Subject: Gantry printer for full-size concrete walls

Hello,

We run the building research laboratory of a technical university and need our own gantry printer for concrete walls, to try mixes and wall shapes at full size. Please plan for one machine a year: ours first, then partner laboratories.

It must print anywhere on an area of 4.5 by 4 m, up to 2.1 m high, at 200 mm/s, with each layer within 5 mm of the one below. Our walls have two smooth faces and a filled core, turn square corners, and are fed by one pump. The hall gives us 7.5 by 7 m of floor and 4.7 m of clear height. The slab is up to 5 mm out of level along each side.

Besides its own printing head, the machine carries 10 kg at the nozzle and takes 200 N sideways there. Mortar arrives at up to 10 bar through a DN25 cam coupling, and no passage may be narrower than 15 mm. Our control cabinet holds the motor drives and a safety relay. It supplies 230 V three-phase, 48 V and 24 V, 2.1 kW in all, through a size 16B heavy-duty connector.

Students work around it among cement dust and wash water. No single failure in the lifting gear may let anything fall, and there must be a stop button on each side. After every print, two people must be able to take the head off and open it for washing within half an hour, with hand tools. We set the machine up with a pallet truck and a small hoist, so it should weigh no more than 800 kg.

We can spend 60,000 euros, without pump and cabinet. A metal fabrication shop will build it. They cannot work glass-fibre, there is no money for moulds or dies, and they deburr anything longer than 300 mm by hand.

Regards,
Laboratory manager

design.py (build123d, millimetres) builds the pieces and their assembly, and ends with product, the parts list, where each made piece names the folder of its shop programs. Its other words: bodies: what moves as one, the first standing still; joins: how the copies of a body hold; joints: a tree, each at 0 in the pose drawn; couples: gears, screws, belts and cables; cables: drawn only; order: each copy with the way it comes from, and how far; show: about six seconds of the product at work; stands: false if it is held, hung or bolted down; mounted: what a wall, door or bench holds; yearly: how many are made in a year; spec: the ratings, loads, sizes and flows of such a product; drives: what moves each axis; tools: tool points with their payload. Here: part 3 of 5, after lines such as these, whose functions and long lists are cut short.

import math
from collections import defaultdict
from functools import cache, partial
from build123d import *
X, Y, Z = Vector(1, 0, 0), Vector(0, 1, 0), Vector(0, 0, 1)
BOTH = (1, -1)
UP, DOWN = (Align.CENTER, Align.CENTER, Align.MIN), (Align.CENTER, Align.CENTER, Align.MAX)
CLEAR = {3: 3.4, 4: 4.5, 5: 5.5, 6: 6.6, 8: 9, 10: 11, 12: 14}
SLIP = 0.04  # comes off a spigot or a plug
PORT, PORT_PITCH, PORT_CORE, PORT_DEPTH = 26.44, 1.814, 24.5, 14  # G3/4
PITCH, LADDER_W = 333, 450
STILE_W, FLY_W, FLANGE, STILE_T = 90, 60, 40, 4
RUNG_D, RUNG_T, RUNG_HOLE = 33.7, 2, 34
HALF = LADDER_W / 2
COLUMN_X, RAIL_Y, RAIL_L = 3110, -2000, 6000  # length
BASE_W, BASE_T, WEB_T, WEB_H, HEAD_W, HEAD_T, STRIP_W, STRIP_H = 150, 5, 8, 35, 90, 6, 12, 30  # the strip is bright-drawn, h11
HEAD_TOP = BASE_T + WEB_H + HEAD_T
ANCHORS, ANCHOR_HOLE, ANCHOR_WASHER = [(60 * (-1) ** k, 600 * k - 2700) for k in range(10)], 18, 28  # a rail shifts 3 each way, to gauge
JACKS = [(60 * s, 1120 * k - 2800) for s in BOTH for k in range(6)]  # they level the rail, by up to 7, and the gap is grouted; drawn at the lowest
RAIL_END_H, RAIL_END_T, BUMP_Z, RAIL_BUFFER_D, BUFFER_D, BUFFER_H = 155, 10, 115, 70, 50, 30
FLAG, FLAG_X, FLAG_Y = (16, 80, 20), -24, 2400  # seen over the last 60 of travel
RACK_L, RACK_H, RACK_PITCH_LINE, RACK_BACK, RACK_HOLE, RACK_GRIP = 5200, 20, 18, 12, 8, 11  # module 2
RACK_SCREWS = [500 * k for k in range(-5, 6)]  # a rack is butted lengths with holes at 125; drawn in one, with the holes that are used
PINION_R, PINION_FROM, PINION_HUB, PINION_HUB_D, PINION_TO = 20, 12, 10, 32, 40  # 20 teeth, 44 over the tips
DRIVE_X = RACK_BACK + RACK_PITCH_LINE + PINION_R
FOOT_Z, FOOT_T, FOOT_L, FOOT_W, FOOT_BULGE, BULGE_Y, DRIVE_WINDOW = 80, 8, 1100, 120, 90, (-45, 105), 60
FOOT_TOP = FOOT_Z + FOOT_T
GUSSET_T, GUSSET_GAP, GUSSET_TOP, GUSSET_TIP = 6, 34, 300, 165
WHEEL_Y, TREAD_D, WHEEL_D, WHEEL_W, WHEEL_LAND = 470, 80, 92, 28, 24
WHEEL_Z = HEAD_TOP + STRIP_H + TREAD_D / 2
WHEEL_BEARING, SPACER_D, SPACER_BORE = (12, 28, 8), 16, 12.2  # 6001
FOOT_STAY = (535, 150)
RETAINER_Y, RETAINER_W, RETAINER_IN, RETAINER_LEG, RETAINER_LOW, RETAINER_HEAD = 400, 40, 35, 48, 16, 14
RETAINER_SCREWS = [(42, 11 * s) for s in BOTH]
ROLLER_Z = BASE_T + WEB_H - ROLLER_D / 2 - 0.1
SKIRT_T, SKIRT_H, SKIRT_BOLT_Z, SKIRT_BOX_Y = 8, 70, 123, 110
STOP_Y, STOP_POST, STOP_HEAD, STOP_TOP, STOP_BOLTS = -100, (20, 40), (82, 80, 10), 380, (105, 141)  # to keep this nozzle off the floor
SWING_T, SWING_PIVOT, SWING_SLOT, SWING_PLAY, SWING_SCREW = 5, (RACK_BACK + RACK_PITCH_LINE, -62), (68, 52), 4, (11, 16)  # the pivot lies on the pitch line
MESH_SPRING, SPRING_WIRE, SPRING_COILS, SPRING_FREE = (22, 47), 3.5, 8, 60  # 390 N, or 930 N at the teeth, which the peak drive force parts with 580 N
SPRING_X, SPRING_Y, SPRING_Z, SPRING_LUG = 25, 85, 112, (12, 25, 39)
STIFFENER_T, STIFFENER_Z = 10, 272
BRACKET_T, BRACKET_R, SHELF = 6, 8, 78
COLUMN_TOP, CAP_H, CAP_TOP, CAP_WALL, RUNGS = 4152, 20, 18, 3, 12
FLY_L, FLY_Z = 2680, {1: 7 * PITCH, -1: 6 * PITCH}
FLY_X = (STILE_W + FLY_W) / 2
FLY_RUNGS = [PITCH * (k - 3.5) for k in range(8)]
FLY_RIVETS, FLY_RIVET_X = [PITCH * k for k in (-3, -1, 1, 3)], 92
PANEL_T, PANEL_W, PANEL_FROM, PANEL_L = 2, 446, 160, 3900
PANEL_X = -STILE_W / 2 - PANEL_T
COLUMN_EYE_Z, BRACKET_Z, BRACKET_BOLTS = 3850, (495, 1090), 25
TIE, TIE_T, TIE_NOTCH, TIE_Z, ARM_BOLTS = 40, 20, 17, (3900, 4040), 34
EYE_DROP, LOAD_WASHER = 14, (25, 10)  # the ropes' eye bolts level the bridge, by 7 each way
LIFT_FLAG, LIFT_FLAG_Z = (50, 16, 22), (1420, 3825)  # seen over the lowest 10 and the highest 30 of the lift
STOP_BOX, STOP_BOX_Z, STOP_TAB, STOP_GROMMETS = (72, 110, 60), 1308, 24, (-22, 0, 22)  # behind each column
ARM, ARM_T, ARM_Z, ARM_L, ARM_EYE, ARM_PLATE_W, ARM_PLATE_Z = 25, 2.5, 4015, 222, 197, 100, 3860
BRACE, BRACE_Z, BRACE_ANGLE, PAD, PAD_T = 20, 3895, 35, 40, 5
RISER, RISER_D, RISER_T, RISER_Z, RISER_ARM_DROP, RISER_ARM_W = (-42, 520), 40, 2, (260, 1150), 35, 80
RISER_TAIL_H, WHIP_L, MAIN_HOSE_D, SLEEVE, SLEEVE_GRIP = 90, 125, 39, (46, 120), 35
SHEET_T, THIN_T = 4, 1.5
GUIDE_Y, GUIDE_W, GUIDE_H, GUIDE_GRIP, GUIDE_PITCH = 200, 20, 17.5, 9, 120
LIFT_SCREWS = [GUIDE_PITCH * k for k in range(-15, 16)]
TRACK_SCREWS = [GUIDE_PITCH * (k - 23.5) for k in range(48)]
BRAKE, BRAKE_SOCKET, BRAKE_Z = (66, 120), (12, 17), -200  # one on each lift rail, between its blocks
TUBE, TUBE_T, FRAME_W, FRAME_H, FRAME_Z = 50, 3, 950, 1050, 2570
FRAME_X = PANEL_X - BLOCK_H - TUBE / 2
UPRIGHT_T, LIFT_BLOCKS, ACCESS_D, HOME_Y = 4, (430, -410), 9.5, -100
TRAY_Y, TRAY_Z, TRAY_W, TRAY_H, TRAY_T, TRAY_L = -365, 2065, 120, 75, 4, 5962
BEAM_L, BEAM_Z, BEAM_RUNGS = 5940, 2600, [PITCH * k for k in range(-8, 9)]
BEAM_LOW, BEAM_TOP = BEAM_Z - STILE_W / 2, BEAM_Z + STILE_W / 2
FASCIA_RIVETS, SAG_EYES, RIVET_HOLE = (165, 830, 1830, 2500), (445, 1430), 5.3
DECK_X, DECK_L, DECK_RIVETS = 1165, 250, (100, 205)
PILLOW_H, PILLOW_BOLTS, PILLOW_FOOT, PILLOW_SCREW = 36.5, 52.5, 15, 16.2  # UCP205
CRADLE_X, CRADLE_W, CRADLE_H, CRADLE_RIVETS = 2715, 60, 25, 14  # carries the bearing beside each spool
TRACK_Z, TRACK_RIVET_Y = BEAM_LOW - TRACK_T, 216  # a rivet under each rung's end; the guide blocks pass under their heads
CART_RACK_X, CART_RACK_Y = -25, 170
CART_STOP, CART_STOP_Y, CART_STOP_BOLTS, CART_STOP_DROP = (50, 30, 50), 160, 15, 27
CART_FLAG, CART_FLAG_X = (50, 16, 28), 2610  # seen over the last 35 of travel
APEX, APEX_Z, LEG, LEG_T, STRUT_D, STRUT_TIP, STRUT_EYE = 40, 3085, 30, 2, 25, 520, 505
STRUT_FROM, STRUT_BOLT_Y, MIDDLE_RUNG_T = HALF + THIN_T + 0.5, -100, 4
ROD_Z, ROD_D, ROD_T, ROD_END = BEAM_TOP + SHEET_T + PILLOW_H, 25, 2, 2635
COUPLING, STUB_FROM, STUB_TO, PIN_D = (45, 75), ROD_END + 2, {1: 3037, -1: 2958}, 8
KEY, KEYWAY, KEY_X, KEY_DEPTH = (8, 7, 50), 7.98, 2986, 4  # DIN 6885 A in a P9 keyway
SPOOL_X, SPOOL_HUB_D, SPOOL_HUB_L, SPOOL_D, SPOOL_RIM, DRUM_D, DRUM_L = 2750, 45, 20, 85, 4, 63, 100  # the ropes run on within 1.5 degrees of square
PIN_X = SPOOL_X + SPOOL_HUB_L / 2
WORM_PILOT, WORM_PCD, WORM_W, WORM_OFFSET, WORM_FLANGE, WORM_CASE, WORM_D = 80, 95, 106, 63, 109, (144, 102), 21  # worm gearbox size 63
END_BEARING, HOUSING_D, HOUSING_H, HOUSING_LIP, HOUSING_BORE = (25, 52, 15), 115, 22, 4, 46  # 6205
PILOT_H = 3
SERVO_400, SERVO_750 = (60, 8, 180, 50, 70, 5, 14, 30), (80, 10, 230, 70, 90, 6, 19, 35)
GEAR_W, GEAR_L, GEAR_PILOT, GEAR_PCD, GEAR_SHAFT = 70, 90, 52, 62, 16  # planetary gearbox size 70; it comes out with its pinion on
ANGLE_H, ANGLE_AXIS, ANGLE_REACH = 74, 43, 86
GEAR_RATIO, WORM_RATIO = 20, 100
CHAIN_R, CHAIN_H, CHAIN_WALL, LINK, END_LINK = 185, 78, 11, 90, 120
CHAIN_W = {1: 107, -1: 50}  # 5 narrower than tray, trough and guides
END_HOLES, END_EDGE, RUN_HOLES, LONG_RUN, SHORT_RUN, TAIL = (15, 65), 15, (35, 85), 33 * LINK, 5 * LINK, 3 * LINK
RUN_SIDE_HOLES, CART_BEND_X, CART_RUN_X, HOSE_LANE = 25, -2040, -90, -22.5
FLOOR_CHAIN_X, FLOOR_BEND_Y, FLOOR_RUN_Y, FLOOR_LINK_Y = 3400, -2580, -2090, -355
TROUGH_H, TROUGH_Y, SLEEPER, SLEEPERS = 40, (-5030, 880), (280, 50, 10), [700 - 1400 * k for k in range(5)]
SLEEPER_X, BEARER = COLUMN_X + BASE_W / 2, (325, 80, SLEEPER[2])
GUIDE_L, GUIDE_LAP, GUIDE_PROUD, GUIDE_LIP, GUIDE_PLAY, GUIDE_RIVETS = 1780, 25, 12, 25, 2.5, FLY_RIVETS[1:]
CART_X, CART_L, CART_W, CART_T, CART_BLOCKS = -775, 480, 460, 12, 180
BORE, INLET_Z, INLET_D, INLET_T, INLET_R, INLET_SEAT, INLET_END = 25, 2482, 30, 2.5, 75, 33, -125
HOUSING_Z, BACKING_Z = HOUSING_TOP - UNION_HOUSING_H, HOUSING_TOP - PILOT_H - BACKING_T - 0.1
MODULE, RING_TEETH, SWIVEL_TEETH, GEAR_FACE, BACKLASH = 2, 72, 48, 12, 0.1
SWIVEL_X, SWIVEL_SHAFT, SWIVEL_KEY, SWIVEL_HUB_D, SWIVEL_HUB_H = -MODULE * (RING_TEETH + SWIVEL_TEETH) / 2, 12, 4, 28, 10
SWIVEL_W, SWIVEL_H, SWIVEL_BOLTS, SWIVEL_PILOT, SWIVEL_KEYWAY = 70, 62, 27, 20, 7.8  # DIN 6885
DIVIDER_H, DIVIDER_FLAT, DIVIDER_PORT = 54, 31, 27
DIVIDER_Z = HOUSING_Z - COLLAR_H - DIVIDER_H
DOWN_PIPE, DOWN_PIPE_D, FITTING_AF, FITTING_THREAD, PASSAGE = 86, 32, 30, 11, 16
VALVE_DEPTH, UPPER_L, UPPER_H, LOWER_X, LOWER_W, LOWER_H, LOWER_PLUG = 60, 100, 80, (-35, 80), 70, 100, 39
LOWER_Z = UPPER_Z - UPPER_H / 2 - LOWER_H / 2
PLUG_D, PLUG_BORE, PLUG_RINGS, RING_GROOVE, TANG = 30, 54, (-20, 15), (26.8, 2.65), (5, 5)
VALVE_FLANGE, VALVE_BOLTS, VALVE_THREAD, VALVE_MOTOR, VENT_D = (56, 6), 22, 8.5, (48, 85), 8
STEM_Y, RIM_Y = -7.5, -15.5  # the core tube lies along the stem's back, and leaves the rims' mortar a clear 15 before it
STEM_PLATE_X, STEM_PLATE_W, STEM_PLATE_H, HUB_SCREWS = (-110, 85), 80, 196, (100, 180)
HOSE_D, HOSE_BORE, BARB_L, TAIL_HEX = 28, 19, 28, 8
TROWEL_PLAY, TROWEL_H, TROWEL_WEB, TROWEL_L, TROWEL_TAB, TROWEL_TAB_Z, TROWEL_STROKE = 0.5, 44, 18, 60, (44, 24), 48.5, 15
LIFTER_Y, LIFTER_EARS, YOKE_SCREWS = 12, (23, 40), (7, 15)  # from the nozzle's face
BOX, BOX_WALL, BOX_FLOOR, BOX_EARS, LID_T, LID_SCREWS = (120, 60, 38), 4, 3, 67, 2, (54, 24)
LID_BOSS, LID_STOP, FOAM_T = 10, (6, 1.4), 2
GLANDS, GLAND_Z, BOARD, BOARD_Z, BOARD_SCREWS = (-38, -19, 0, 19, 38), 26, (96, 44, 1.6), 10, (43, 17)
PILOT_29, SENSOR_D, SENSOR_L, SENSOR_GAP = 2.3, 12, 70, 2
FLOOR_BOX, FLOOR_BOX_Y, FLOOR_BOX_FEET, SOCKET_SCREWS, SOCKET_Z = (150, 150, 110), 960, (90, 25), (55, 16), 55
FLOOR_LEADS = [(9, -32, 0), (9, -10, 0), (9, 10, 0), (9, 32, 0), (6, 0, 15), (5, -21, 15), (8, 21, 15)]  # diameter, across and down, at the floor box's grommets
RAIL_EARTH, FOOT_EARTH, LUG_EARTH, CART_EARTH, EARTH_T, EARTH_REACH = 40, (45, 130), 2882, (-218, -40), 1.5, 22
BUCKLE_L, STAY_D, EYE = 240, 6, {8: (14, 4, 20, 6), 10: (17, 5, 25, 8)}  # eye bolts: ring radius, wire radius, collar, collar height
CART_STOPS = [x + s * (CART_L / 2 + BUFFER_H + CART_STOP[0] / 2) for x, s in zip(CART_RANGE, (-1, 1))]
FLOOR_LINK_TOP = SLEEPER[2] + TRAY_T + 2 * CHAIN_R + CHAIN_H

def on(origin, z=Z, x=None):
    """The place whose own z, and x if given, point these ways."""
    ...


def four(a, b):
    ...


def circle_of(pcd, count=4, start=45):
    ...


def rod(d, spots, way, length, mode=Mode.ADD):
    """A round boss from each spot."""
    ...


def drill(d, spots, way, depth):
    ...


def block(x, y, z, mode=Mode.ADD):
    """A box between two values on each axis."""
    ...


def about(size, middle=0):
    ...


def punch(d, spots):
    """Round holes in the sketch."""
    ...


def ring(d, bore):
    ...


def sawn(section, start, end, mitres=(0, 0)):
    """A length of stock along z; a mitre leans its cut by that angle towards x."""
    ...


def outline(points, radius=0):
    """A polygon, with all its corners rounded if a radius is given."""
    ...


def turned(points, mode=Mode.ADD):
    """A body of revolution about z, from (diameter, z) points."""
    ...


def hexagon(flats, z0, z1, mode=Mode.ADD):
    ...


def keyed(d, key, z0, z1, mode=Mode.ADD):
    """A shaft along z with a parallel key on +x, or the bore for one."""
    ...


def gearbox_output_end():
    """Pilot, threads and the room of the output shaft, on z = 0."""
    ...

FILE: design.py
def gearbox_input_end(face, way):
    """The servo's flange and the room of the input shaft."""
    at = on(face, way)
    drill(SERVO_400[3] + 0.05, [face], -way, PILOT_H)
    drill(28.1, [face], -way, 36)
    drill(10.1, [face], -way, 52 if way == Z else ANGLE_REACH)
    drill(5, [(at * Pos(x, y)).position for x, y in circle_of(SERVO_400[4])], -way, 10)


@cache
def make_planetary_case():
    with BuildPart() as p:
        Box(GEAR_W, GEAR_W, GEAR_L, align=UP)
        chamfer(p.edges().filter_by(Axis.Z), 3)
        extrude(Pos(0, 0, 20) * ring(2 * GEAR_W, GEAR_W - 2), amount=42, mode=Mode.SUBTRACT)
        gearbox_output_end()
        gearbox_input_end((0, 0, GEAR_L), Z)
        drill(10.1, [(0, 0, 30)], Z, 10)
    return p.part


@cache
def make_angle_case():
    with BuildPart() as p:
        Box(GEAR_W, GEAR_W, ANGLE_H, align=UP)
        chamfer(p.edges(), 2)
        rod(SERVO_400[0] - 6, [(0, 0, ANGLE_AXIS)], X, ANGLE_REACH)
        block((ANGLE_REACH - 24, ANGLE_REACH), about(SERVO_400[0]), about(SERVO_400[0], ANGLE_AXIS))
        gearbox_output_end()
        gearbox_input_end((ANGLE_REACH, 0, ANGLE_AXIS), X)
        block((5, 18), about(6), (30, ANGLE_AXIS), Mode.SUBTRACT)
    return p.part


@cache
def make_gearbox_output():
    with BuildPart() as p:
        keyed(GEAR_SHAFT, 5, -PINION_TO, -PINION_FROM)
        rod(20, [(0, 0, -PINION_FROM)], Z, 30)
        rod(44, [(0, 0, 14.1)], Z, 23)
        drill(10.2, [(0, 0, 20)], Z, 20)  # the sun's room in the carrier
    return p.part


@cache
def make_gearbox_input(length):
    """From the servo's flange on z = 0 down into the gearbox."""
    with BuildPart() as p:
        rod(28, [(0, 0, -6)], -Z, 29.9)
        rod(10, [(0, 0, -6)], -Z, length - 6)
        keyed(SERVO_400[6], 5, -SERVO_400[7], -6, Mode.SUBTRACT)
    return p.part


@cache
def make_worm_case():
    """Output axis along z from the mounting face; the worm lies along y, with the servo's flange below."""
    mid, (w, _, _, pilot, pcd, bolt, _, _), (high, reach) = WORM_W / 2, SERVO_750, WORM_CASE
    with BuildPart() as p:
        block((-high / 2, reach), about(high), (5, WORM_W - 5))
        fillet(p.edges().filter_by(Axis.Z), 14)
        for y in (-36, -12, 12, 36):  # cooling grooves
            block((reach - 8, reach), about(8, y), (0, WORM_W), Mode.SUBTRACT)
        rod(HOUSING_D, [(0, 0)], Z, WORM_W)
        rod(WORM_PILOT, [(0, 0)], -Z, PILOT_H)
        rod(60, [(WORM_OFFSET, 0, mid)], -Y, WORM_FLANGE)
        block(about(w, WORM_OFFSET), (-WORM_FLANGE, 12 - WORM_FLANGE), about(w, mid))
        drill(40.1, [(0, 0, -PILOT_H)], Z, WORM_W + PILOT_H)
        drill(2 * WORM_OFFSET - WORM_D + 1, [(0, 0, mid - 15.5)], Z, 31)
        drill(WORM_D + 0.1, [(WORM_OFFSET, 45, mid)], -Y, WORM_FLANGE + 45)
        drill(32.1, [(WORM_OFFSET, -WORM_FLANGE, mid)], Y, 41)
        drill(pilot + 0.05, [(WORM_OFFSET, -WORM_FLANGE, mid)], Y, PILOT_H)
        drill(bolt, [(WORM_OFFSET + a, -WORM_FLANGE, mid + b) for a, b in circle_of(pcd)], Y, 12)
        drill(8, circle_of(WORM_PCD), Z, 14)
    return p.part


@cache
def make_worm_wheel():
    with BuildPart() as p:
        rod(40, [(0, 0)], Z, WORM_W)
        rod(2 * WORM_OFFSET - WORM_D - 1, [(0, 0, WORM_W / 2 - 15.4)], Z, 30.8)
        keyed(ROD_D, KEY[0], 0, WORM_W, Mode.SUBTRACT)
    return p.part


@cache
def make_worm():
    with BuildPart() as p:
        rod(32, [(0, 0, -6)], -Z, 34.9)
        rod(WORM_D, [(0, 0, -6)], -Z, WORM_FLANGE + 38.9)
        keyed(SERVO_750[6], 5, -SERVO_750[7], -6, Mode.SUBTRACT)
    return p.part


@cache
def make_pillow_block():
    with BuildPart() as p:
        with BuildSketch():
            RectangleRounded(38, 140, 10)
            punch(13, [(0, s * PILLOW_BOLTS) for s in BOTH])
        extrude(amount=PILLOW_FOOT)
        block(about(25), about(70), (0, PILLOW_H))
        rod(70, [(-12.5, 0, PILLOW_H)], X, 25)
        drill(34.1, [(-19, 0, PILLOW_H)], X, 38)
    return p.part


@cache
def make_pillow_insert():
    with BuildPart() as p:
        turned([(ROD_D, -14.3), (34, -14.3), (34, 12.6), (40, 12.6), (40, 19.8), (ROD_D, 19.8)])
        drill(6, [(0, 0, PILLOW_SCREW)], Y, 20)
    return p.part


@cache
def make_shaft_clamp():
    """A coupling of two halves that eight screws draw shut; drawn as one"""
    d, length = COUPLING
    heads = [(s * 17, 6, z) for s in BOTH for z in (-28, -10, 10, 28)]
    with BuildPart() as p:
        sawn(ring(d, ROD_D), *about(length))
        block((0, d), about(1.5), about(length), Mode.SUBTRACT)
        block((-d, 3 - d / 2), about(1.5), about(length), Mode.SUBTRACT)
        drill(9.5, heads, Y, d)
        rod(8.5, heads, Y, 5)
    return p.part


@cache
def make_swivel_actuator():
    with BuildPart() as p:
        Box(SWIVEL_W, SWIVEL_W, SWIVEL_H, align=UP)
        chamfer(p.edges().filter_by(Axis.Z), 6)
        rod(14, [(0, 0, 15)], -X, SWIVEL_W / 2 + 14)
        rod(SWIVEL_PILOT - SLIP, [(0, 0)], -Z, PILOT_H)
        drill(24.1, [(0, 0, SWIVEL_H)], -Z, 30)
        drill(44.2, [(0, 0, 32)], Z, 20.2)
        drill(5, four(SWIVEL_BOLTS, SWIVEL_BOLTS), Z, 10)
    return p.part


@cache
def make_swivel_output():
    seat = HOUSING_Z - GEAR_FACE - DIVIDER_Z
    with BuildPart() as p:
        rod(44, [(0, 0, 32.1)], Z, 20)
        rod(24, [(0, 0, seat)], -Z, 25)
        keyed(SWIVEL_SHAFT - 0.04, SWIVEL_KEY - 0.04, seat, seat + GEAR_FACE + SWIVEL_HUB_H)
    return p.part


@cache
def make_valve_motor():
    (w, flange), (d, length) = VALVE_FLANGE, VALVE_MOTOR
    with BuildPart() as p:
        with BuildSketch():
            RectangleRounded(w, w, 5)
            punch(CLEAR[4], four(VALVE_BOLTS, VALVE_BOLTS))
        extrude(amount=flange)
        turned([(0, 0), (d, 0), (d, 35), (d - 4, 35), (d - 4, 38), (d, 38), (d, length - 2), (d - 4, length), (d - 16, length), (d - 16, length - 3), (14, length - 3), (14, length + 8), (0, length + 8)])
        drill(10.1, [(0, 0)], Z, 12)
        drill(30.2, [(0, 0, 10)], Z, 15.2)
    return p.part


@cache
def make_valve_output():
    with BuildPart() as p:
        rod(10, [(0, 0)], Z, 12)
        rod(30, [(0, 0, 10.1)], Z, 15)
        block(about(8), about(TANG[0]), (-TANG[1], 0))
    return p.part


@cache
def make_trowel_actuator():
    """Own y = 0 lies on the nozzle's face, z = 0 on the trowel's tab."""
    ear, high = LIFTER_EARS
    with BuildPart() as p:
        block(about(36), (-22, 0), (5, 55))
        block(about(2 * ear + 8), (-3, 0), about(10, high))
        drill(3.2, [(s * ear, 0, high) for s in BOTH], -Y, 3)
        drill(6.1, [(0, -LIFTER_Y, 5)], Z, 20)
        drill(10.1, [(0, -LIFTER_Y, 25)], Z, TROWEL_STROKE + 5)
        drill(4.1, [(s * 13, -LIFTER_Y, 5) for s in BOTH], Z, 42)
    return p.part


@cache
def make_trowel_yoke():
    with BuildPart() as p:
        block(about(36), about(16, -LIFTER_Y), (0, 5))
        rod(6, [(0, -LIFTER_Y, 5)], Z, 40)
        rod(10, [(0, -LIFTER_Y, 25 + TROWEL_STROKE)], Z, 5)
        rod(4, [(s * 13, -LIFTER_Y, 5) for s in BOTH], Z, 40)
        drill(3, [(s * YOKE_SCREWS[0], -YOKE_SCREWS[1]) for s in BOTH], Z, 5)
    return p.part


# ---------------------------------------------------------------- Mortar fittings, chains and electric units

@cache
def make_hose_tail():
    with BuildPart() as p:
        rod(PORT, [(0, 0)], -Z, FITTING_THREAD)
        hexagon(FITTING_AF, 0, TAIL_HEX)
        rod(HOSE_BORE + 1, [(0, 0, TAIL_HEX)], Z, BARB_L)
        drill(PASSAGE, [(0, 0, -FITTING_THREAD)], Z, FITTING_THREAD + TAIL_HEX + BARB_L)
    return p.part


@cache
def make_branch_hose():
    """Lies in the plane of its two hose tails; own y points from the lower one to the upper."""
    top, turn = math.hypot(DIVIDER_Z + DIVIDER_PORT - LOWER_Z, RIM_Y), LOWER_X[1] + TAIL_HEX + BARB_L
    with BuildPart() as p:
        with BuildLine() as path:
            Line((LOWER_X[1] + TAIL_HEX, 0), (turn, 0))
            ThreePointArc((turn, 0), (turn + top / 2, top / 2), (turn, top))
            Line((turn, top), (DIVIDER_FLAT + TAIL_HEX, top))
        sweep(Plane.YZ.offset(LOWER_X[1] + TAIL_HEX) * ring(HOSE_D, HOSE_BORE), path.wire())
    return p.part


@cache
def make_hose_clamp():
    """Drawn tight: 0.5 a side into the hose."""
    with BuildPart() as p:
        sawn(ring(HOSE_D + 2, HOSE_D - 1), *about(18))
        block((HOSE_D / 2, HOSE_D / 2 + 10), about(20), about(12))
        rod(10, [(HOSE_D / 2 + 5, 10, 0)], Y, 5)
    return p.part


@cache
def make_cam_coupling():
    """Adapter, coupler with two levers, and hose tail, DN25; the pipe ends on z = 0."""
    with BuildPart() as p:
        turned([(INLET_D + 0.1, -20), (38, -20), (38, 5), (52, 5), (56, 9), (56, 60), (46, 70), (40, 70), (40, 90), (30, 90), (30, 125), (BORE, 125), (BORE, 0), (INLET_D + 0.1, 0)])
        for s in BOTH:
            block((s * 24, s * 38), about(16), (15, 35))
            block((s * 32, s * 38), about(9), (35, 88))
    return p.part


@cache
def make_inlet_elbow():
    """Weld elbow with a DN25 cam adapter, for the pump's line."""
    with BuildPart() as p:
        with BuildLine(Plane.XZ) as path:
            FilletPolyline((0, 0), (0, -55), (-70, -55), radius=45)
        sweep(ring(RISER_D, RISER_D - 2 * RISER_T), path.wire())
        for x, d, length in ((-70, 48, 12), (-82, 37, 12), (-94, 31, 10), (-104, 37, 12)):
            rod(d, [(x, 0, -55)], -X, length)
        drill(BORE, [(-70, 0, -55)], -X, 46)
    return p.part


@cache
def make_riser_tail():
    """Weld-on adapter, and the coupler with its two levers; the hose is swaged into its top."""
    top = RISER_TAIL_H
    with BuildPart() as p:
        turned([(RISER_D - 2 * RISER_T, 0), (RISER_D, 0), (RISER_D, 10), (52, 14), (52, 45), (46, 45), (46, top), (MAIN_HOSE_D - 1, top), (MAIN_HOSE_D - 1, top - SLEEVE_GRIP),
                (BORE, top - SLEEVE_GRIP), (BORE, 20)])
        for s in BOTH:
            block((s * 22, s * 48), about(16), (20, 40))
            block((s * 40, s * 48), about(12), (40, top))
            rod(22, [(s * 44, -6, top)], Y, 12)
    return p.part


@cache
def make_riser_hose():
    with BuildPart() as p:
        sawn(ring(MAIN_HOSE_D, BORE), -SLEEVE_GRIP, WHIP_L)
    return p.part


@cache
def make_hose_joiner():
    """Two sleeves, each swaged 0.5 a side into its hose."""
    (d, length), grip = SLEEVE, MAIN_HOSE_D - 1
    half = [(BORE, SLEEVE_GRIP), (grip, SLEEVE_GRIP), (grip, 0), (d - 2, 0), (d, 2), (d, length / 2 - 12), (d - 8, length / 2 - 8)]
    with BuildPart() as p:
        turned(half + [(size, length - z) for size, z in half[::-1]])
        hexagon(41, *about(12, length / 2))
        drill(BORE, [(0, 0)], Z, length)
    return p.part


def chain_links(width, length):
    """Closed links along x, with their seams and pivots."""
    block((0, length), about(CHAIN_H), about(width))
    seams = [LINK * k for k in range(1, math.ceil(length / LINK))]
    with Locations(*[(x, s * CHAIN_H / 2, 0) for x in seams for s in BOTH]):
        Box(4, 6, width, mode=Mode.SUBTRACT)
    for s in BOTH:
        drill(36, [(x, 0, s * width / 2) for x in seams], Z * -s, 2)
    block((0, length), about(CHAIN_H - 2 * CHAIN_WALL), about(width - 2 * CHAIN_WALL), Mode.SUBTRACT)


@cache
def make_chain_run(width, length):
    """The part that never leaves its trough."""
    with BuildPart() as p:
        chain_links(width, length)
        drill(6, [(length - x, -CHAIN_H / 2, 0) for x in RUN_HOLES], Y, CHAIN_WALL)
        if length == LONG_RUN:  # on the floor it is screwed down from above
            drill(CLEAR[6], [(length - x, 0, RUN_SIDE_HOLES) for x in RUN_HOLES], -Y, CHAIN_H)
            drill(12, [(length - x, 0, RUN_SIDE_HOLES) for x in RUN_HOLES], Y, CHAIN_H)
    return p.part


@cache
def make_chain_tail():
    """The links that have just left the bend and lie in the trough."""
    with BuildPart() as p:
        chain_links(CHAIN_W[1], TAIL)
    return p.part


@cache
def make_chain_end(width):
    with BuildPart() as p:
        chain_links(width, END_LINK)
        drill(6, [(x, CHAIN_H / 2, s * (width / 2 - END_EDGE)) for x in END_HOLES for s in BOTH], -Y, CHAIN_WALL)
    return p.part


def chain_arc(inside, outside):
    """Half a ring of six links, on -x."""
    side = lambda r: [(0, r), *circle_of(2 * r / math.cos(math.pi / 12), 12, 105)[:6], (0, -r)]
    return outline(side(outside) + side(inside)[::-1])

@cache
def make_chain_bend(width):
    inside, outside = CHAIN_R - CHAIN_H / 2, CHAIN_R + CHAIN_H / 2
    with BuildPart() as p:
        extrude(chain_arc(inside, outside), amount=width / 2, both=True)
        extrude(chain_arc(inside + CHAIN_WALL, outside - CHAIN_WALL), amount=width / 2 - CHAIN_WALL, both=True, mode=Mode.SUBTRACT)
        for s in BOTH:
            drill(36, [(x, y, s * width / 2) for x, y in circle_of(2 * CHAIN_R / math.cos(math.pi / 12), 12, 105)[:6]], Z * -s, 2)
    return p.part


@cache
def make_head_hub():
    """Distribution block with four M12 sockets, towards -y."""
    with BuildPart() as p:
        block((0, 22), about(30), (HUB_SCREWS[0] - 10, HUB_SCREWS[1] + 10))
        rod(14, [(11, -15, HUB_SCREWS[0] + 7 + 22 * k) for k in range(4)], -Y, 14)
        drill(4, [(0, 0, z) for z in HUB_SCREWS], X, 10)
    return p.part


@cache
def make_floor_box():
    w, d, h = FLOOR_BOX
    with BuildPart() as p:
        Box(w, d, h, align=UP)
        fillet(p.edges().filter_by(Axis.Z), 8)
        block(about(2 * FLOOR_BOX_FEET[0] + 24), about(2 * FLOOR_BOX_FEET[1] + 24), (0, 4))
        drill(CLEAR[6], four(*FLOOR_BOX_FEET), Z, 4)
        block(about(w - 12), about(d - 12), (4, h - 4), Mode.SUBTRACT)
        rod(6, [(-w / 2, 0, SOCKET_Z)], -X, 12)  # earth stud
        for size, across, down in FLOOR_LEADS:
            rod(size + 7, [(across, -d / 2, SOCKET_Z - down)], -Y, 3)
            drill(size + 0.2, [(across, 0, SOCKET_Z - down)], -Y, d)
        block(about(96), (0, d / 2), about(30, SOCKET_Z), Mode.SUBTRACT)
        drill(4, [(x, d / 2, SOCKET_Z + z) for x, z in four(*SOCKET_SCREWS)], -Y, 6)
    return p.part


@cache
def make_socket():
    """Heavy-duty socket, size 16B, keyed."""
    with BuildPart() as p:
        with BuildSketch():
            RectangleRounded(122, 44, 5)
            punch(CLEAR[4], four(*SOCKET_SCREWS))
        extrude(amount=4)
        block(about(96), about(40), (4, 28))
        block(about(86), about(30), (10, 28), Mode.SUBTRACT)
        block((37, 43), (9, 15), (10, 28))
    return p.part


@cache
def make_stop_box():
    """Stands on a tab, whose holes are on the origin; own y points up. Three grommets below, one on top."""
    (w, high, deep), low = STOP_BOX, STOP_TAB / 2
    with BuildPart() as p:
        block(about(w), (low, low + high), (0, deep))
        fillet(p.edges().filter_by(Axis.Z), 6)
        block(about(w), (-low, low + 6), (0, 4))
        block(about(w - 6), (low + 3, low + high - 3), (3, deep - 4), Mode.SUBTRACT)
        drill(CLEAR[6], [(s * BRACKET_BOLTS, 0) for s in BOTH], Z, 4)
        drill(22, [(0, low + high / 2, deep)], -Z, 4)
        for spots, way in (([(x, low + 3, deep - 20) for x in STOP_GROMMETS], -Y), ([(0, low + high - 3, deep - 20)], Y)):
            rod(15, spots, way, 6)
            drill(8.2, spots, way, 6)
    return p.part


@cache
def make_stop_button():
    with BuildPart() as p:
        turned([(0, -30), (22, -30), (22, 0), (30, 0), (30, 12), (18, 12), (18, 20), (40, 20), (40, 27), (30, 32), (0, 34)])
    return p.part


# ---------------------------------------------------------------- Where each copy goes, in the order of assembly
# Nuts have nylon inserts or are jammed; screws in tapped metal are set with thread-locker. Frames are painted once welded, before anything is fitted.

places, bodies, joins, order, joints, couples, drives = defaultdict(list), defaultdict(list), [], [], [], [], []
WORLD, FLOOR_CHAIN = Location(), on((FLOOR_CHAIN_X, FLOOR_BEND_Y, FLOOR_LINK_TOP - CHAIN_R - CHAIN_H / 2), X, Y)


def xyz(v):
    return [round(c, 4) + 0 for c in Vector(v)]


def spot(frame, *point):
    return (frame * Pos(*point)).position


def aim(frame, way):
    return spot(frame, way) - frame.position


def put(steps, body, frame, piece, spots, way=None, travel=150, path=None, weld=()):
    """Places copies on a body. They come in from `way`, or along their own z, and are welded to the copies named."""
    names, ways = [], defaultdict(list)
    for at in spots if isinstance(spots, list) else [spots]:
        places[piece].append(frame * at)
        names.append(f"{piece}-{len(places[piece])}")
        ways[tuple(xyz(aim(frame * at, Z) if way is None else aim(frame, way)))].append(names[-1])
    for side, copies in ways.items():
        steps.append({"put": copies, "path": [xyz(aim(frame, move)) for move in path]} if path else {"put": copies, "from": list(side), "travel": travel})
    bodies[body] += names
    join(names, weld, "weld")  # MIG; TIG on stainless
    return names


def join(these, those, how):
    joins.extend([a, b, how] for a in these for b in those)


def unit(steps, count):
    """The last steps bring in one bought unit, the way its first part comes."""
    steps[-count:] = [{**steps[-count], "put": [name for step in steps[-count:] for name in step["put"]]}]


def fit(steps, name, group, way, travel, path=None):
    """Brings in what was built aside."""
    steps += [{"group": name, "steps": group}, {"put": ["@" + name], **({"path": [xyz(move) for move in path]} if path else {"from": xyz(way), "travel": travel})}]


def screws(add, piece, points, way, out=None):
    """Fasteners that bear on these points, with their heads or nuts towards `way`. Into a hollow they come from `out`."""
    length = float(piece.rpartition("x")[2]) if "x" in piece.split()[-1] else 15
    return add(piece, [on(point, way) for point in points], travel=length + 5, path=out and [way * (length + 2 * FLANGE), out])


def washered(add, piece, points, way):
    screws(add, "Washer M10", points, way)
    screws(add, piece, [Vector(point) + way * 2 for point in points], way)


def hinge(name, base, at, axis, **more):
    joints.append({"name": name, "type": "hinge", "on": base, "moves": name, "at": xyz(at), "axis": xyz(axis), **more})


def slide(name, base, body, at, axis, span, **more):
    joints.append({"name": name, "type": "slide", "on": base, "moves": body, "at": xyz(at), "axis": xyz(axis), "range": list(span), **more})


def column_frame(side):
    return Pos(side * COLUMN_X, 0, 0) * Rot(0, 0, 90 - 90 * side)


def bearing(steps, name, size, at, inner, outer, way=None, travel=60):
    rings = put(steps, inner, at, f"{name} inner ring", WORLD, way, travel) + put(steps, outer, at, f"{name} outer ring", WORLD, way, travel)
    unit(steps, 2)
    return rings


def servo(steps, name, base, at, watts):
    """A servo on the flange `at`; its rotor is keyed into the gearbox's input shaft."""
    size = SERVO_400 if watts == 400 else SERVO_750
    add = partial(put, steps, base, at)
    parts = add(f"Servo {watts} W", WORLD, Z, 60) + put(steps, name, at, f"Servo {watts} W rotor", WORLD)
    unit(steps, 2)
    screws(add, "Cap screw M5x16" if watts == 400 else "Cap screw M6x20", [(x, y, size[1]) for x, y in circle_of(size[4])], Z, Z * size[2])
    hinge(name, base, at.position, aim(at, Z))
    return parts


def rack_drive(name, base, at, angled, along, out=0):
    """Gearbox, servo and pinion, built aside; `at` is the gearbox's output face, and the pinion sits `out` from its shoulder."""
    steps, pinion, rotor = [], name + " pinion", name + " rotor"
    kind, flange = ("Angle gearbox", at * on((ANGLE_REACH, 0, ANGLE_AXIS), X, -Y)) if angled else ("Planetary gearbox", at * Pos(0, 0, GEAR_L))
    put(steps, base, at, kind, WORLD)
    output = put(steps, pinion, at, kind + " output", WORLD)
    sun = put(steps, rotor, flange, kind + " input", WORLD)
    unit(steps, 3)
    motor = servo(steps, rotor, base, flange, 400)
    gear = put(steps, pinion, at, "Rack pinion", Pos(0, 0, -out), -Z, 50)
    screws(partial(put, steps, pinion, at), "Set screw M5x8", [(0, -PINION_HUB_D / 2, -PINION_FROM - PINION_HUB / 2 - out)], -Y)
    hinge(pinion, base, at.position, along)
    couples.append({"follows": rotor, "drive": pinion, "ratio": GEAR_RATIO, "between": sun + output, "unit": True})
    # 1.27 Nm through 20:1 at 94% (89% with the angle stage), on the pinion's 20 mm radius; the peak is limited to what the output bearing takes
    drives.append({"joint": name[-1], "by": motor, "rated": 1130 if angled else 1190, "peak": 1600, "speed": 250, "brake": True})
    return steps, gear


def junction_box(steps, body, at, spare, path=None):
    boxes.append((body, at))
    add = partial(put, steps, body, at)
    add("Junction box", WORLD, Z, 160, path)
    screws(add, "Cap screw M4x10", [(s * BOX_EARS, 0, BOX_WALL) for s in BOTH], Z)
    add("Junction board", Pos(0, 0, BOARD_Z), Z, 50)
    screws(add, "Tapping screw 2.9x9.5", [(x, y, BOARD_Z + BOARD[2]) for x, y in four(*BOARD_SCREWS)], Z)
    glands = add("Cable gland", [on((x, BOX[1] / 2, GLAND_Z), Y) for x in GLANDS], travel=20)
    add("Gland nut", [on((x, BOX[1] / 2 - BOX_WALL, GLAND_Z), -Y) for x in GLANDS], path=[Y * -8, Z * 40])
    for k in spare:  # the gland's seal grips the plug as it would a cable
        join(add("Gland plug", on((GLANDS[k], BOX[1] / 2 + 22, GLAND_Z), Y), travel=25), [glands[k]], "press")
    add("Lid gasket", Pos(0, 0, BOX[2]), Z, 20)
    add("Box lid", Pos(0, 0, BOX[2] + LID_STOP[1]), Z, 20)
    screws(add, "Tapping screw 2.9x9.5", [(x, y, BOX[2] + LID_STOP[1] + LID_T) for x, y in four(*LID_SCREWS)], Z)


def earth(steps, body, at, name):
    """A bonding lug under a screw of its own, on a spot that is left bare."""
    put(steps, body, at, "Earth lug", WORLD, travel=20)
    screws(partial(put, steps, body, at), "Cap screw M6x10", [(0, 0, EARTH_T)], Z)
    earths[name] = (body, spot(at, EARTH_REACH, 0, 3.2), aim(at, X))


def sensor(add, face, way, wall):
    """A proximity switch that looks against `way`, with its lock nut `wall` behind its face."""
    add("Proximity switch", on(face, way), travel=80)
    add("Switch nut", on(Vector(face) + way * wall, way), travel=70)


def profile_guide(steps, piece, base, rider, at, blocks, way, travel):
    put(steps, base, at, piece, WORLD, way, travel)
    put(steps, rider, at, "Guide block", [Pos(0, y) for y in blocks])
    unit(steps, 2)


def build_trough(steps, base):
    """The floor chain's trough and the base's connector, beside the right rail."""
    add = partial(put, steps, "ground", WORLD)
    sleepers = add("Sleeper", [Pos(SLEEPER_X, y) for y in SLEEPERS], X, weld=base)
    add("Box bearer", Pos(SLEEPER_X, FLOOR_BOX_Y), X, weld=base)
    add("Trough", on((FLOOR_CHAIN_X, 0, SLEEPER[2]), Y, -X), Z, weld=sleepers)
    add("Long chain run", FLOOR_CHAIN * Pos(FLOOR_RUN_Y - FLOOR_BEND_Y, -CHAIN_R), Z)
    add("Cap screw M6x16", [Pos(FLOOR_CHAIN_X + RUN_SIDE_HOLES, FLOOR_RUN_Y + LONG_RUN - y, SLEEPER[2] + TRAY_T + CHAIN_WALL) for y in RUN_HOLES], travel=90)
    earth(steps, "ground", on((SLEEPER_X + RAIL_EARTH, FLOOR_BOX_Y, BEARER[2]), Z, -Y), "rail")
    add = partial(put, steps, "ground", Pos(FLOOR_CHAIN_X, FLOOR_BOX_Y, BEARER[2]))
    add("Floor box", WORLD)
    screws(add, "Cap screw M6x12", [(x, y, 4) for x, y in four(*FLOOR_BOX_FEET)], Z)
    add("Socket", on((0, FLOOR_BOX[1] / 2, SOCKET_Z), Y), travel=50)
    screws(add, "Cap screw M4x10", [(x, FLOOR_BOX[1] / 2 + 4, SOCKET_Z + z) for x, z in four(*SOCKET_SCREWS)], Y)


def build_rail(side):
    """Welded in a jig and straightened to 1 in its length; on site it is set to a taut wire and a level, and grouted."""
    steps, frame = [], Pos(0, RAIL_Y) * column_frame(side)
    add = partial(put, steps, "ground", frame)
    base = add("Rail base", WORLD)
    web = add("Rail web", Pos(0, 0, BASE_T), weld=base)
    head = add("Rail head", Pos(0, 0, BASE_T + WEB_H), weld=web)
    add("Guide strip", Pos(0, 0, HEAD_TOP), weld=head)
    add("Rail flag", [Pos(FLAG_X, s * FLAG_Y, HEAD_TOP) for s in BOTH], weld=head)
    add("Rail end", [on((0, s * (RAIL_L / 2 + RAIL_END_T), 0), Y * -s, X * s) for s in BOTH], Z, weld=base + head)
    if side > 0:
        build_trough(steps, base)
    rack = add("Rack", Pos(RACK_BACK, 0, HEAD_TOP))
    screws(add, "Rack screw M5x20", [(RACK_BACK + RACK_HOLE, y, HEAD_TOP + RACK_GRIP) for y in RACK_SCREWS], Z)
    add("Rail buffer", [on((0, s * RAIL_L / 2, BUMP_Z), Y * -s) for s in BOTH], travel=30)
    screws(add, "Set screw M8x12", [(x, y, 12) for x, y in JACKS], Z)
    fit(order, HAND[side] + " rail", steps, Z, 200)
    screws(partial(put, order, "ground", frame), "Rail anchor", [(x, y, BASE_T) for x, y in ANCHORS], Z)
    return rack


def build_column(side, rack):
    hand, frame, steps = HAND[side], column_frame(side), []
    body, axis = "columns", hand + " X"
    add, front, flange = partial(put, steps, body, frame), -side, -STILE_W / 2
    # The ladder, welded to its foot
    plate = add("Foot plate", Pos(0, 0, FOOT_Z))
    stiles = add("Column stile", [on((0, s * HALF, 0), Z, X * -s) for s in BOTH], Z, weld=plate)
    for s, stile in zip(BOTH, stiles):
        add("Stile stiffener", on((0, s * HALF, STIFFENER_Z), Z, X * -s), Y * -s, 60, weld=[stile])
    for z in TIE_Z:
        add("Top tie", Pos(flange, 0, z - TIE_T / 2), Z, 300, weld=stiles)
    add("Rung", [on((0, 0, PITCH * (k + 1)), Y) for k in range(RUNGS)], Y, 500, weld=stiles)
    gussets = [add("Gusset", [on((t * (GUSSET_GAP + GUSSET_T) / 2 - s * GUSSET_T / 2, 0, 0), X * s, Y * s) for t in BOTH], Y * s, 400, weld=plate + [stile]) for s, stile in zip(BOTH, stiles)]
    add("Skirt", on((PANEL_X, 0, FOOT_TOP + SKIRT_H / 2), X, Y * side), -X, weld=plate + stiles)
    add("Spring lug", Pos(SPRING_X + MESH_SPRING[1], SPRING_Y, FOOT_TOP), travel=50, weld=plate)
    group = []
    rungs = put(group, body, frame, "Fly rung", [on((FLY_X, 0, FLY_Z[side] + z), Y) for z in FLY_RUNGS])
    for s, stile in zip(BOTH, stiles):
        put(group, body, frame, "Fly stile", on((FLY_X, s * HALF, FLY_Z[side]), Z * -s, X), Y * s, weld=rungs + [stile])
    fit(steps, hand + " fly section", group, aim(frame, X), 100)
    # Wheels
    for s in BOTH:
        name, at, group = f"{hand} wheel {(3 - s) // 2}", frame * on((0, s * WHEEL_Y, WHEEL_Z), X), []
        tread = put(group, name, at, "Wheel" if side > 0 else "Floating wheel", WORLD)
        for t in BOTH:
            if t < 0:
                put(group, body, at, "Bearing spacer", Pos(0, 0, WHEEL_BEARING[2] - WHEEL_W / 2), -Z, 40)
            join(bearing(group, "Wheel bearing", WHEEL_BEARING, at * on((0, 0, t * (WHEEL_W / 2 - WHEEL_BEARING[2])), Z * t), body, name)[1:], tread, "press")
        fit(steps, name, group, aim(frame, Y * s), 150)
        put(steps, body, at, "Wheel spacer", [on((0, 0, t * WHEEL_W / 2), Z * t) for t in BOTH], X * s, 150)
        put(steps, body, at, "Wheel axle", Pos(0, 0, GUSSET_GAP / 2 + GUSSET_T), Z, 70)
        washered(partial(put, steps, body, at), "Nut M10", [(0, 0, -GUSSET_GAP / 2 - GUSSET_T)], -Z)
        hinge(name, body, at.position, X)
    # Junction box, drive and switch
    junction_box(steps, body, frame * on((PANEL_X + SKIRT_T, side * SKIRT_BOX_Y, SKIRT_BOLT_Z), X), () if side > 0 else (2, 3), [Z * 55, Y * 60, Z * 120])
    group, pinion = rack_drive(axis, body, frame * Pos(DRIVE_X, 0, FOOT_TOP + SWING_T), False, Z, SWING_T)
    put(group, body, frame, "Drive plate", Pos(0, 0, FOOT_TOP), -Z, 100)
    screws(partial(put, group, body, frame), "Bolt M5x12", [(DRIVE_X + x, y, FOOT_TOP) for x, y in circle_of(GEAR_PCD)], -Z)
    fit(steps, axis + " drive", group, None, None, [Z * 45, aim(frame, X * 200)])
    add("Pivot screw", [Pos(x, y, FOOT_TOP + SWING_T) for x, y in (SWING_PIVOT, SWING_SLOT)], travel=25)
    add("Mesh spring", on((SPRING_X, SPRING_Y, SPRING_Z), X), Z, 40)
    screws(add, "Bolt M12x70", [(SPRING_X + MESH_SPRING[1] + SPRING_LUG[0], SPRING_Y, SPRING_Z)], X)  # guides the spring
    couples.append({"follows": axis + " pinion", "drive": "X", "ratio": side * math.degrees(1 / PINION_R), "between": pinion + rack, "unit": True})
    sensor(add, (FLAG_X, 0, HEAD_TOP + FLAG[2] + SENSOR_GAP), Z, FOOT_TOP - HEAD_TOP - FLAG[2] - SENSOR_GAP)
    earth(steps, body, frame * on((*FOOT_EARTH, FOOT_TOP), Z, X), hand + " foot")
    # Panel, guides and stops
    middle = PANEL_FROM + PANEL_L / 2
    add("Lift nut bar", [on((flange + STILE_T, s * GUIDE_Y, middle), X, Y) for s in BOTH], Z, 4200)
    add("Column panel", on((flange, 0, middle), -X, Z))
    add("Lift flag", [on((PANEL_X, HOME_Y, z), X, Z) for z in LIFT_FLAG_Z], -X, 30)
    screws(add, "Cap screw M6x12", [(flange, HOME_Y, z + s * CART_STOP_BOLTS) for z in LIFT_FLAG_Z for s in BOTH], X)
    for s in BOTH:
        profile_guide(steps, "Lift rail", body, "bridge", frame * on((PANEL_X, s * GUIDE_Y, middle), -X, -Y), [FRAME_Z + z - middle for z in LIFT_BLOCKS], Z, 60)
    screws(add, "Cap screw M5x25", [(PANEL_X - GUIDE_GRIP, s * GUIDE_Y, middle + z) for s in BOTH for z in LIFT_SCREWS], -X)
    put(steps, "bridge", frame, "Rail brake", [on((PANEL_X, s * GUIDE_Y, FRAME_Z + BRAKE_Z), -X, Y * -s) for s in BOTH], travel=40)
    group = []
    post = put(group, body, frame, "Stop post", Pos(PANEL_X, side * STOP_Y))
    put(group, body, frame, "Stop head", Pos(PANEL_X, side * STOP_Y, STOP_TOP), weld=post)
    fit(steps, hand + " lift stop", group, aim(frame, -X), 100)
    screws(add, "Bolt M8x30", [(PANEL_X - STOP_POST[0], side * STOP_Y, z) for z in STOP_BOLTS], -X)
    add("Buffer", Pos(FRAME_X, side * STOP_Y, STOP_TOP), travel=30)
    # Hoist arm
    group, root = [], PANEL_X - BRACKET_T
    aside = partial(put, group, body, frame)
    back = aside("Arm plate", on((PANEL_X, 0, 0), -X, -Y))
    arm = aside("Hoist arm", on((root, 0, ARM_Z), -X, Z), weld=back)
    aside("Arm plug", on((root, 0, ARM_Z), -X, Z), travel=60, weld=arm)
    aside("Arm brace", on((root, 0, BRACE_Z), -X, Z) * Rot(0, BRACE_ANGLE, 0), Y, weld=back + arm)
    join(aside("Stop pad", on((FRAME_X, 0, ARM_PLATE_Z), -Z)), back, "glue")
    screws(aside, "Jam nut", [(root - ARM_EYE, 0, ARM_Z - ARM / 2)], -Z)  # finger-tight on thread-locker, so that the load washer feels the rope alone
    screws(aside, "Eye bolt M10x70", [(root - ARM_EYE, 0, ARM_Z - ARM / 2 - EYE_DROP)], -Z)
    aside("Load washer", Pos(root - ARM_EYE, 0, ARM_Z + ARM / 2), travel=40)
    screws(aside, "Nut M10", [(root - ARM_EYE, 0, ARM_Z + ARM / 2 + LOAD_WASHER[1])], Z)
    fit(steps, hand + " hoist arm", group, aim(frame, -X), 100)
    screws(add, "Bolt M8x60", [(root, s * ARM_BOLTS, z) for s in BOTH for z in TIE_Z], -X)
    screws(add, "Nut M8", [(flange + TIE, s * ARM_BOLTS, z) for s in BOTH for z in TIE_Z], X)
    # Stays, markers, caps and chain guides
    for s, stile, pair in zip(BOTH, stiles, gussets):
        screws(add, "Eye bolt M8x16", [(0, s * HALF, COLUMN_EYE_Z)], Y * s)
        screws(add, "Nut M8", [(0, s * (HALF - STILE_T), COLUMN_EYE_Z)], Y * -s, X * 200)
        join(add("Stile cap", on((0, s * HALF, COLUMN_TOP), Z, X * -s)), [stile], "glue")
        pin, eye = Vector((GUSSET_GAP + GUSSET_T) / 2, s * FOOT_STAY[0], FOOT_STAY[1]), Vector(0, s * (HALF + EYE_OUT), COLUMN_EYE_Z)
        stay(steps, body, pair[0], spot(frame, pin), spot(frame, eye), X, EYE_RIM)
    join(add("Height marker", [on((0, front * HALF, PITCH * (k + 1)), Y * front) for k in range(RUNGS)], travel=20), [stiles[side > 0]], "glue")
    add("Chain fence", on((0, front * (HALF + THIN_T / 2) - THIN_T / 2, FLY_Z[side]), Y, Z), Y * front)
    add("Wide chain guide" if side > 0 else "Narrow chain guide", on((0, side * HALF, FLY_Z[side]), Y * side, Z * side), X, 200)
    for s in BOTH:
        screws(add, "Rivet 5x5.5", [(FLY_RIVET_X, s * (HALF + THIN_T), FLY_Z[side] + z) for z in GUIDE_RIVETS], Y * s)
    build_stop(steps, side)
    if side > 0:
        build_riser(steps)
        add("Floor tow arm", Pos(0, -HALF, FLOOR_LINK_TOP), -Y)
        screws(add, "Bolt M6x16", [(s * BRACKET_BOLTS, -HALF - SHEET_T, BRACKET_Z[0]) for s in BOTH], -Y)
        screws(add, "Nut M6", [(s * BRACKET_BOLTS, STILE_T - HALF, BRACKET_Z[0]) for s in BOTH], Y, X * 200)
    fit(order, hand + " column", steps, Z, 200)
    # On its rail, the retainers reach under the head
    for a, b in four(1, 1):
        group, at = [], frame * Pos(0, b * RETAINER_Y) * Rot(0, 0, 90 - 90 * a)
        aside = partial(put, group, body, at)
        aside("Retainer", WORLD)
        aside("Cam follower", on((RETAINER_LEG, 0, ROLLER_Z), -X), travel=40)
        washered(aside, "Follower nut", [(FOOT_W / 2, 0, ROLLER_Z)], X)
        fit(order, f"retainer {len(places['Retainer'])}", group, aim(at, X), 60)
        screws(partial(put, order, body, at), "Cap screw M6x20", [(x, y, FOOT_TOP) for x, y in RETAINER_SCREWS], Z)


def stop_frame(side):
    return on((side * COLUMN_X, HALF, STOP_BOX_Z), Y, -X)


def build_stop(steps, side):
    add = partial(put, steps, "columns", stop_frame(side))
    add("Stop box", WORLD, travel=40)
    screws(add, "Bolt M6x16", [(s * BRACKET_BOLTS, 0, 4) for s in BOTH], Z)
    screws(add, "Nut M6", [(s * BRACKET_BOLTS, 0, -STILE_T) for s in BOTH], -Z, X * -side * 200)
    add("Stop button", Pos(0, (STOP_TAB + STOP_BOX[1]) / 2, STOP_BOX[2]), travel=50)


def build_riser(steps):
    group, frame = [], column_frame(1)
    aside, add = partial(put, group, "columns", frame), partial(put, steps, "columns", frame)
    pipe = aside("Riser", Pos(*RISER))
    for z, way in zip(BRACKET_Z, (-Z, Z)):
        aside("Riser arm", Pos(0, HALF, z - RISER_ARM_DROP), way, 300, weld=pipe)
    aside("Inlet elbow", Pos(*RISER, RISER_Z[0]), -Z, weld=pipe)
    tail = aside("Riser tail", Pos(*RISER, RISER_Z[1]), Z, weld=pipe)
    hose = aside("Riser hose", Pos(*RISER, RISER_Z[1] + RISER_TAIL_H), travel=50)
    join(tail + aside("Hose joiner", Pos(*RISER, RISER_Z[1] + RISER_TAIL_H + WHIP_L - SLEEVE_GRIP), travel=50), hose, "crimp")
    fit(steps, "riser", group, -X, 200)
    screws(add, "Bolt M6x16", [(s * BRACKET_BOLTS, HALF + SHEET_T, z) for s in BOTH for z in BRACKET_Z], Y)
    screws(add, "Nut M6", [(s * BRACKET_BOLTS, HALF - STILE_T, z) for s in BOTH for z in BRACKET_Z], -Y)


def stay(steps, body, lug, pin, eye, across, short=0):
    """A rigging screw pinned to a lug, and its rope to an eye: through it, or spliced round its rim."""
    way = (eye - pin).normalized()
    join(put(steps, body, WORLD, "Rigging screw", on(pin, way, across.cross(way)), travel=60), [lug], "linked")  # a clevis pin with its split pin
    stays.append([body, pin + way * BUCKLE_L, eye - way * short])


def pillow_block(steps, side, x):
    put(steps, "bridge", WORLD, "Pillow block", Pos(side * x, 0, BEAM_TOP + SHEET_T), X * side, STUB_TO[side] - x + 50)
    put(steps, "cross rod", WORLD, "Pillow block insert", on((side * x, 0, ROD_Z), X * side, Y * side))
    unit(steps, 2)
    screws(partial(put, steps, "cross rod", WORLD), "Set screw M6x8", [(side * (x + PILLOW_SCREW), 0, ROD_Z + ROD_D / 2 + 8)], Z)


def build_beam():
    steps = []
    add = partial(put, steps, "bridge", WORLD)
    stiles = add("Beam stile", [on((0, s * HALF, BEAM_Z), X * s, Z) for s in BOTH], Z)
    add("Rung", [on((x, 0, BEAM_Z), Y) for x in BEAM_RUNGS if x], Y, 500, weld=stiles)
    add("Middle rung", on((0, 0, BEAM_Z), Y, Z), Y, 500, weld=stiles)
    # Track
    add("Front track", Pos(0, 0, TRACK_Z), -Z)
    add("Rear track", Pos(0, 0, TRACK_Z), -Z)
    screws(add, "Rivet 5x12", [(x, s * TRACK_RIVET_Y, TRACK_Z) for s in BOTH for x in BEAM_RUNGS], -Z)
    add("Track nut bar", [on((0, s * GUIDE_Y, BEAM_LOW + STILE_T), Z, Y * s) for s in BOTH], path=[X * BEAM_L])
    for s in BOTH:
        profile_guide(steps, "Track rail", "bridge", "cart", on((0, s * GUIDE_Y, TRACK_Z), -Z, Y), [CART_X + t * CART_BLOCKS for t in BOTH], Z, 60)
    screws(add, "Cap screw M5x30", [(x, s * GUIDE_Y, TRACK_Z - GUIDE_GRIP) for s in BOTH for x in TRACK_SCREWS], -Z)
    rack = add("Rack", on((CART_RACK_X, CART_RACK_Y, TRACK_Z), -Z, -Y))
    screws(add, "Rack screw M5x20", [(CART_RACK_X + x, CART_RACK_Y - RACK_HOLE, TRACK_Z - RACK_GRIP) for x in RACK_SCREWS], -Z)
    for x, s in zip(CART_STOPS, BOTH):
        add("Cart stop", on((x, CART_STOP_Y, TRACK_Z), Z, X * s), -Z)
        screws(add, "Cap screw M6x20", [(x + t * CART_STOP_BOLTS, CART_STOP_Y, BEAM_LOW) for t in BOTH], Z)
        add("Buffer", on((x + s * CART_STOP[0] / 2, CART_STOP_Y, TRACK_Z - CART_STOP_DROP), X * s), travel=30)
    add("Cart flag", Pos(CART_FLAG_X, CART_STOP_Y, TRACK_Z), -Z)
    screws(add, "Cap screw M6x20", [(CART_FLAG_X + t * CART_STOP_BOLTS, CART_STOP_Y, BEAM_LOW) for t in BOTH], Z)
    # Decks and cross rod. Each spool's shaft has a bearing on either side, and lifts out with its bracket once its clamp is opened
    add("Deck plate", [Pos(s * DECK_X, 0, BEAM_TOP) for s in BOTH])
    add("Bearing cradle", [on((s * CRADLE_X, 0, BEAM_TOP), -Y, X) for s in BOTH], Z)
    screws(add, "Rivet 5x8", [(a + b, s * DECK_RIVETS[1], BEAM_TOP + SHEET_T) for s in BOTH for a, b in four(DECK_X, DECK_RIVETS[0]) + four(CRADLE_X, CRADLE_RIVETS)], Z)
    group = []
    tube = put(group, "cross rod", WORLD, "Cross rod", on((0, 0, ROD_Z), X))
    aside, stubs = partial(put, group, "cross rod", WORLD), []
    for s, shaft in zip(BOTH, ("Drive shaft", "Idler shaft")):
        pillow_block(group, s, DECK_X)
        clamp = aside("Shaft clamp", on((s * (ROD_END + STUB_FROM) / 2, 0, ROD_Z), X * s, Y * s), travel=60)
        stubs.append(aside(shaft, on((s * STUB_FROM, 0, ROD_Z), X * s, Z), travel=60))
        join(clamp, tube + stubs[-1], "clamp")
        pillow_block(group, s, CRADLE_X)
        drum = aside(HAND[s].title() + " spool", on((s * SPOOL_X, 0, ROD_Z), X * s, Z), travel=300)
        join(aside("Spool pin", Pos(s * PIN_X, 0, ROD_Z - SPOOL_HUB_D / 2), travel=60), drum + stubs[-1], "press")
    join(put(group, "cross rod", WORLD, "Hoist key", Pos(KEY_X, 0, ROD_Z + ROD_D / 2 - KEY_DEPTH), travel=20), stubs[0], "press")
    fit(steps, "cross rod", group, Z, 200)
    feet = four(DECK_X, PILLOW_BOLTS) + four(CRADLE_X, PILLOW_BOLTS)
    washered(add, "Bolt M10x35", [(x, y, BEAM_TOP + SHEET_T + PILLOW_FOOT) for x, y in feet], Z)
    screws(add, "Nut M10", [(x, y, BEAM_TOP) for x, y in feet], -Z)
    hinge("cross rod", "bridge", (0, 0, ROD_Z), X)
    # Fascia and A-frame
    for s, stile in zip(BOTH, stiles):  # bonded with structural acrylic on bare metal; the rivets hold them while it sets
        halves = [add(piece, on((0, s * HALF, BEAM_LOW), Y * s, X * -s))[0] for piece in ("Right fascia", "Left fascia")]
        join(halves, [stile] + add("Fascia splice", on((0, s * HALF, BEAM_LOW), Y * -s, X * s), travel=50), "glue")
        screws(add, "Rivet 5x5.5", [(t * x, s * (HALF + THIN_T), BEAM_Z) for t in BOTH for x in FASCIA_RIVETS], Y * s)
        add("Eye bolt M8x16", [on((t * x, s * (HALF + THIN_T), BEAM_Z), Y * s) for t in BOTH for x in SAG_EYES], travel=25)
        screws(add, "Nut M8", [(t * x, s * (HALF - STILE_T), BEAM_Z) for t in BOTH for x in SAG_EYES], Y * -s, Z * 300)
    group = []
    aside = partial(put, group, "bridge", WORLD)
    apex = aside("Apex block", on((0, 0, APEX_Z), X, Y + Z))
    for s in BOTH:
        leg = aside("A-frame leg", on((0, 0, APEX_Z), Y * s - Z, Y * s + Z), weld=apex)
        aside("Side strut", on((0, 0, BEAM_Z), Y * s, Z), -Z, weld=leg)
    aside("Eye bolt M8x16", [on((s * APEX / 2, 0, APEX_Z), X * s, Y) for s in BOTH], travel=25)
    fit(steps, "A-frame", group, Z, 400)
    add("Strut bar", on((0, 0, BEAM_Z), Y, Z), Y, 1100)
    screws(add, "Eye bolt M8x16", [(0, s * STRUT_EYE, BEAM_Z - LEG / 2) for s in BOTH], -Z)
    screws(add, "Bolt M6x45", [(0, STRUT_BOLT_Y, BEAM_Z - RUNG_D / 2)], -Z)
    screws(add, "Nut M6", [(0, STRUT_BOLT_Y, BEAM_Z + RUNG_D / 2)], Z)
    return steps, stubs, rack
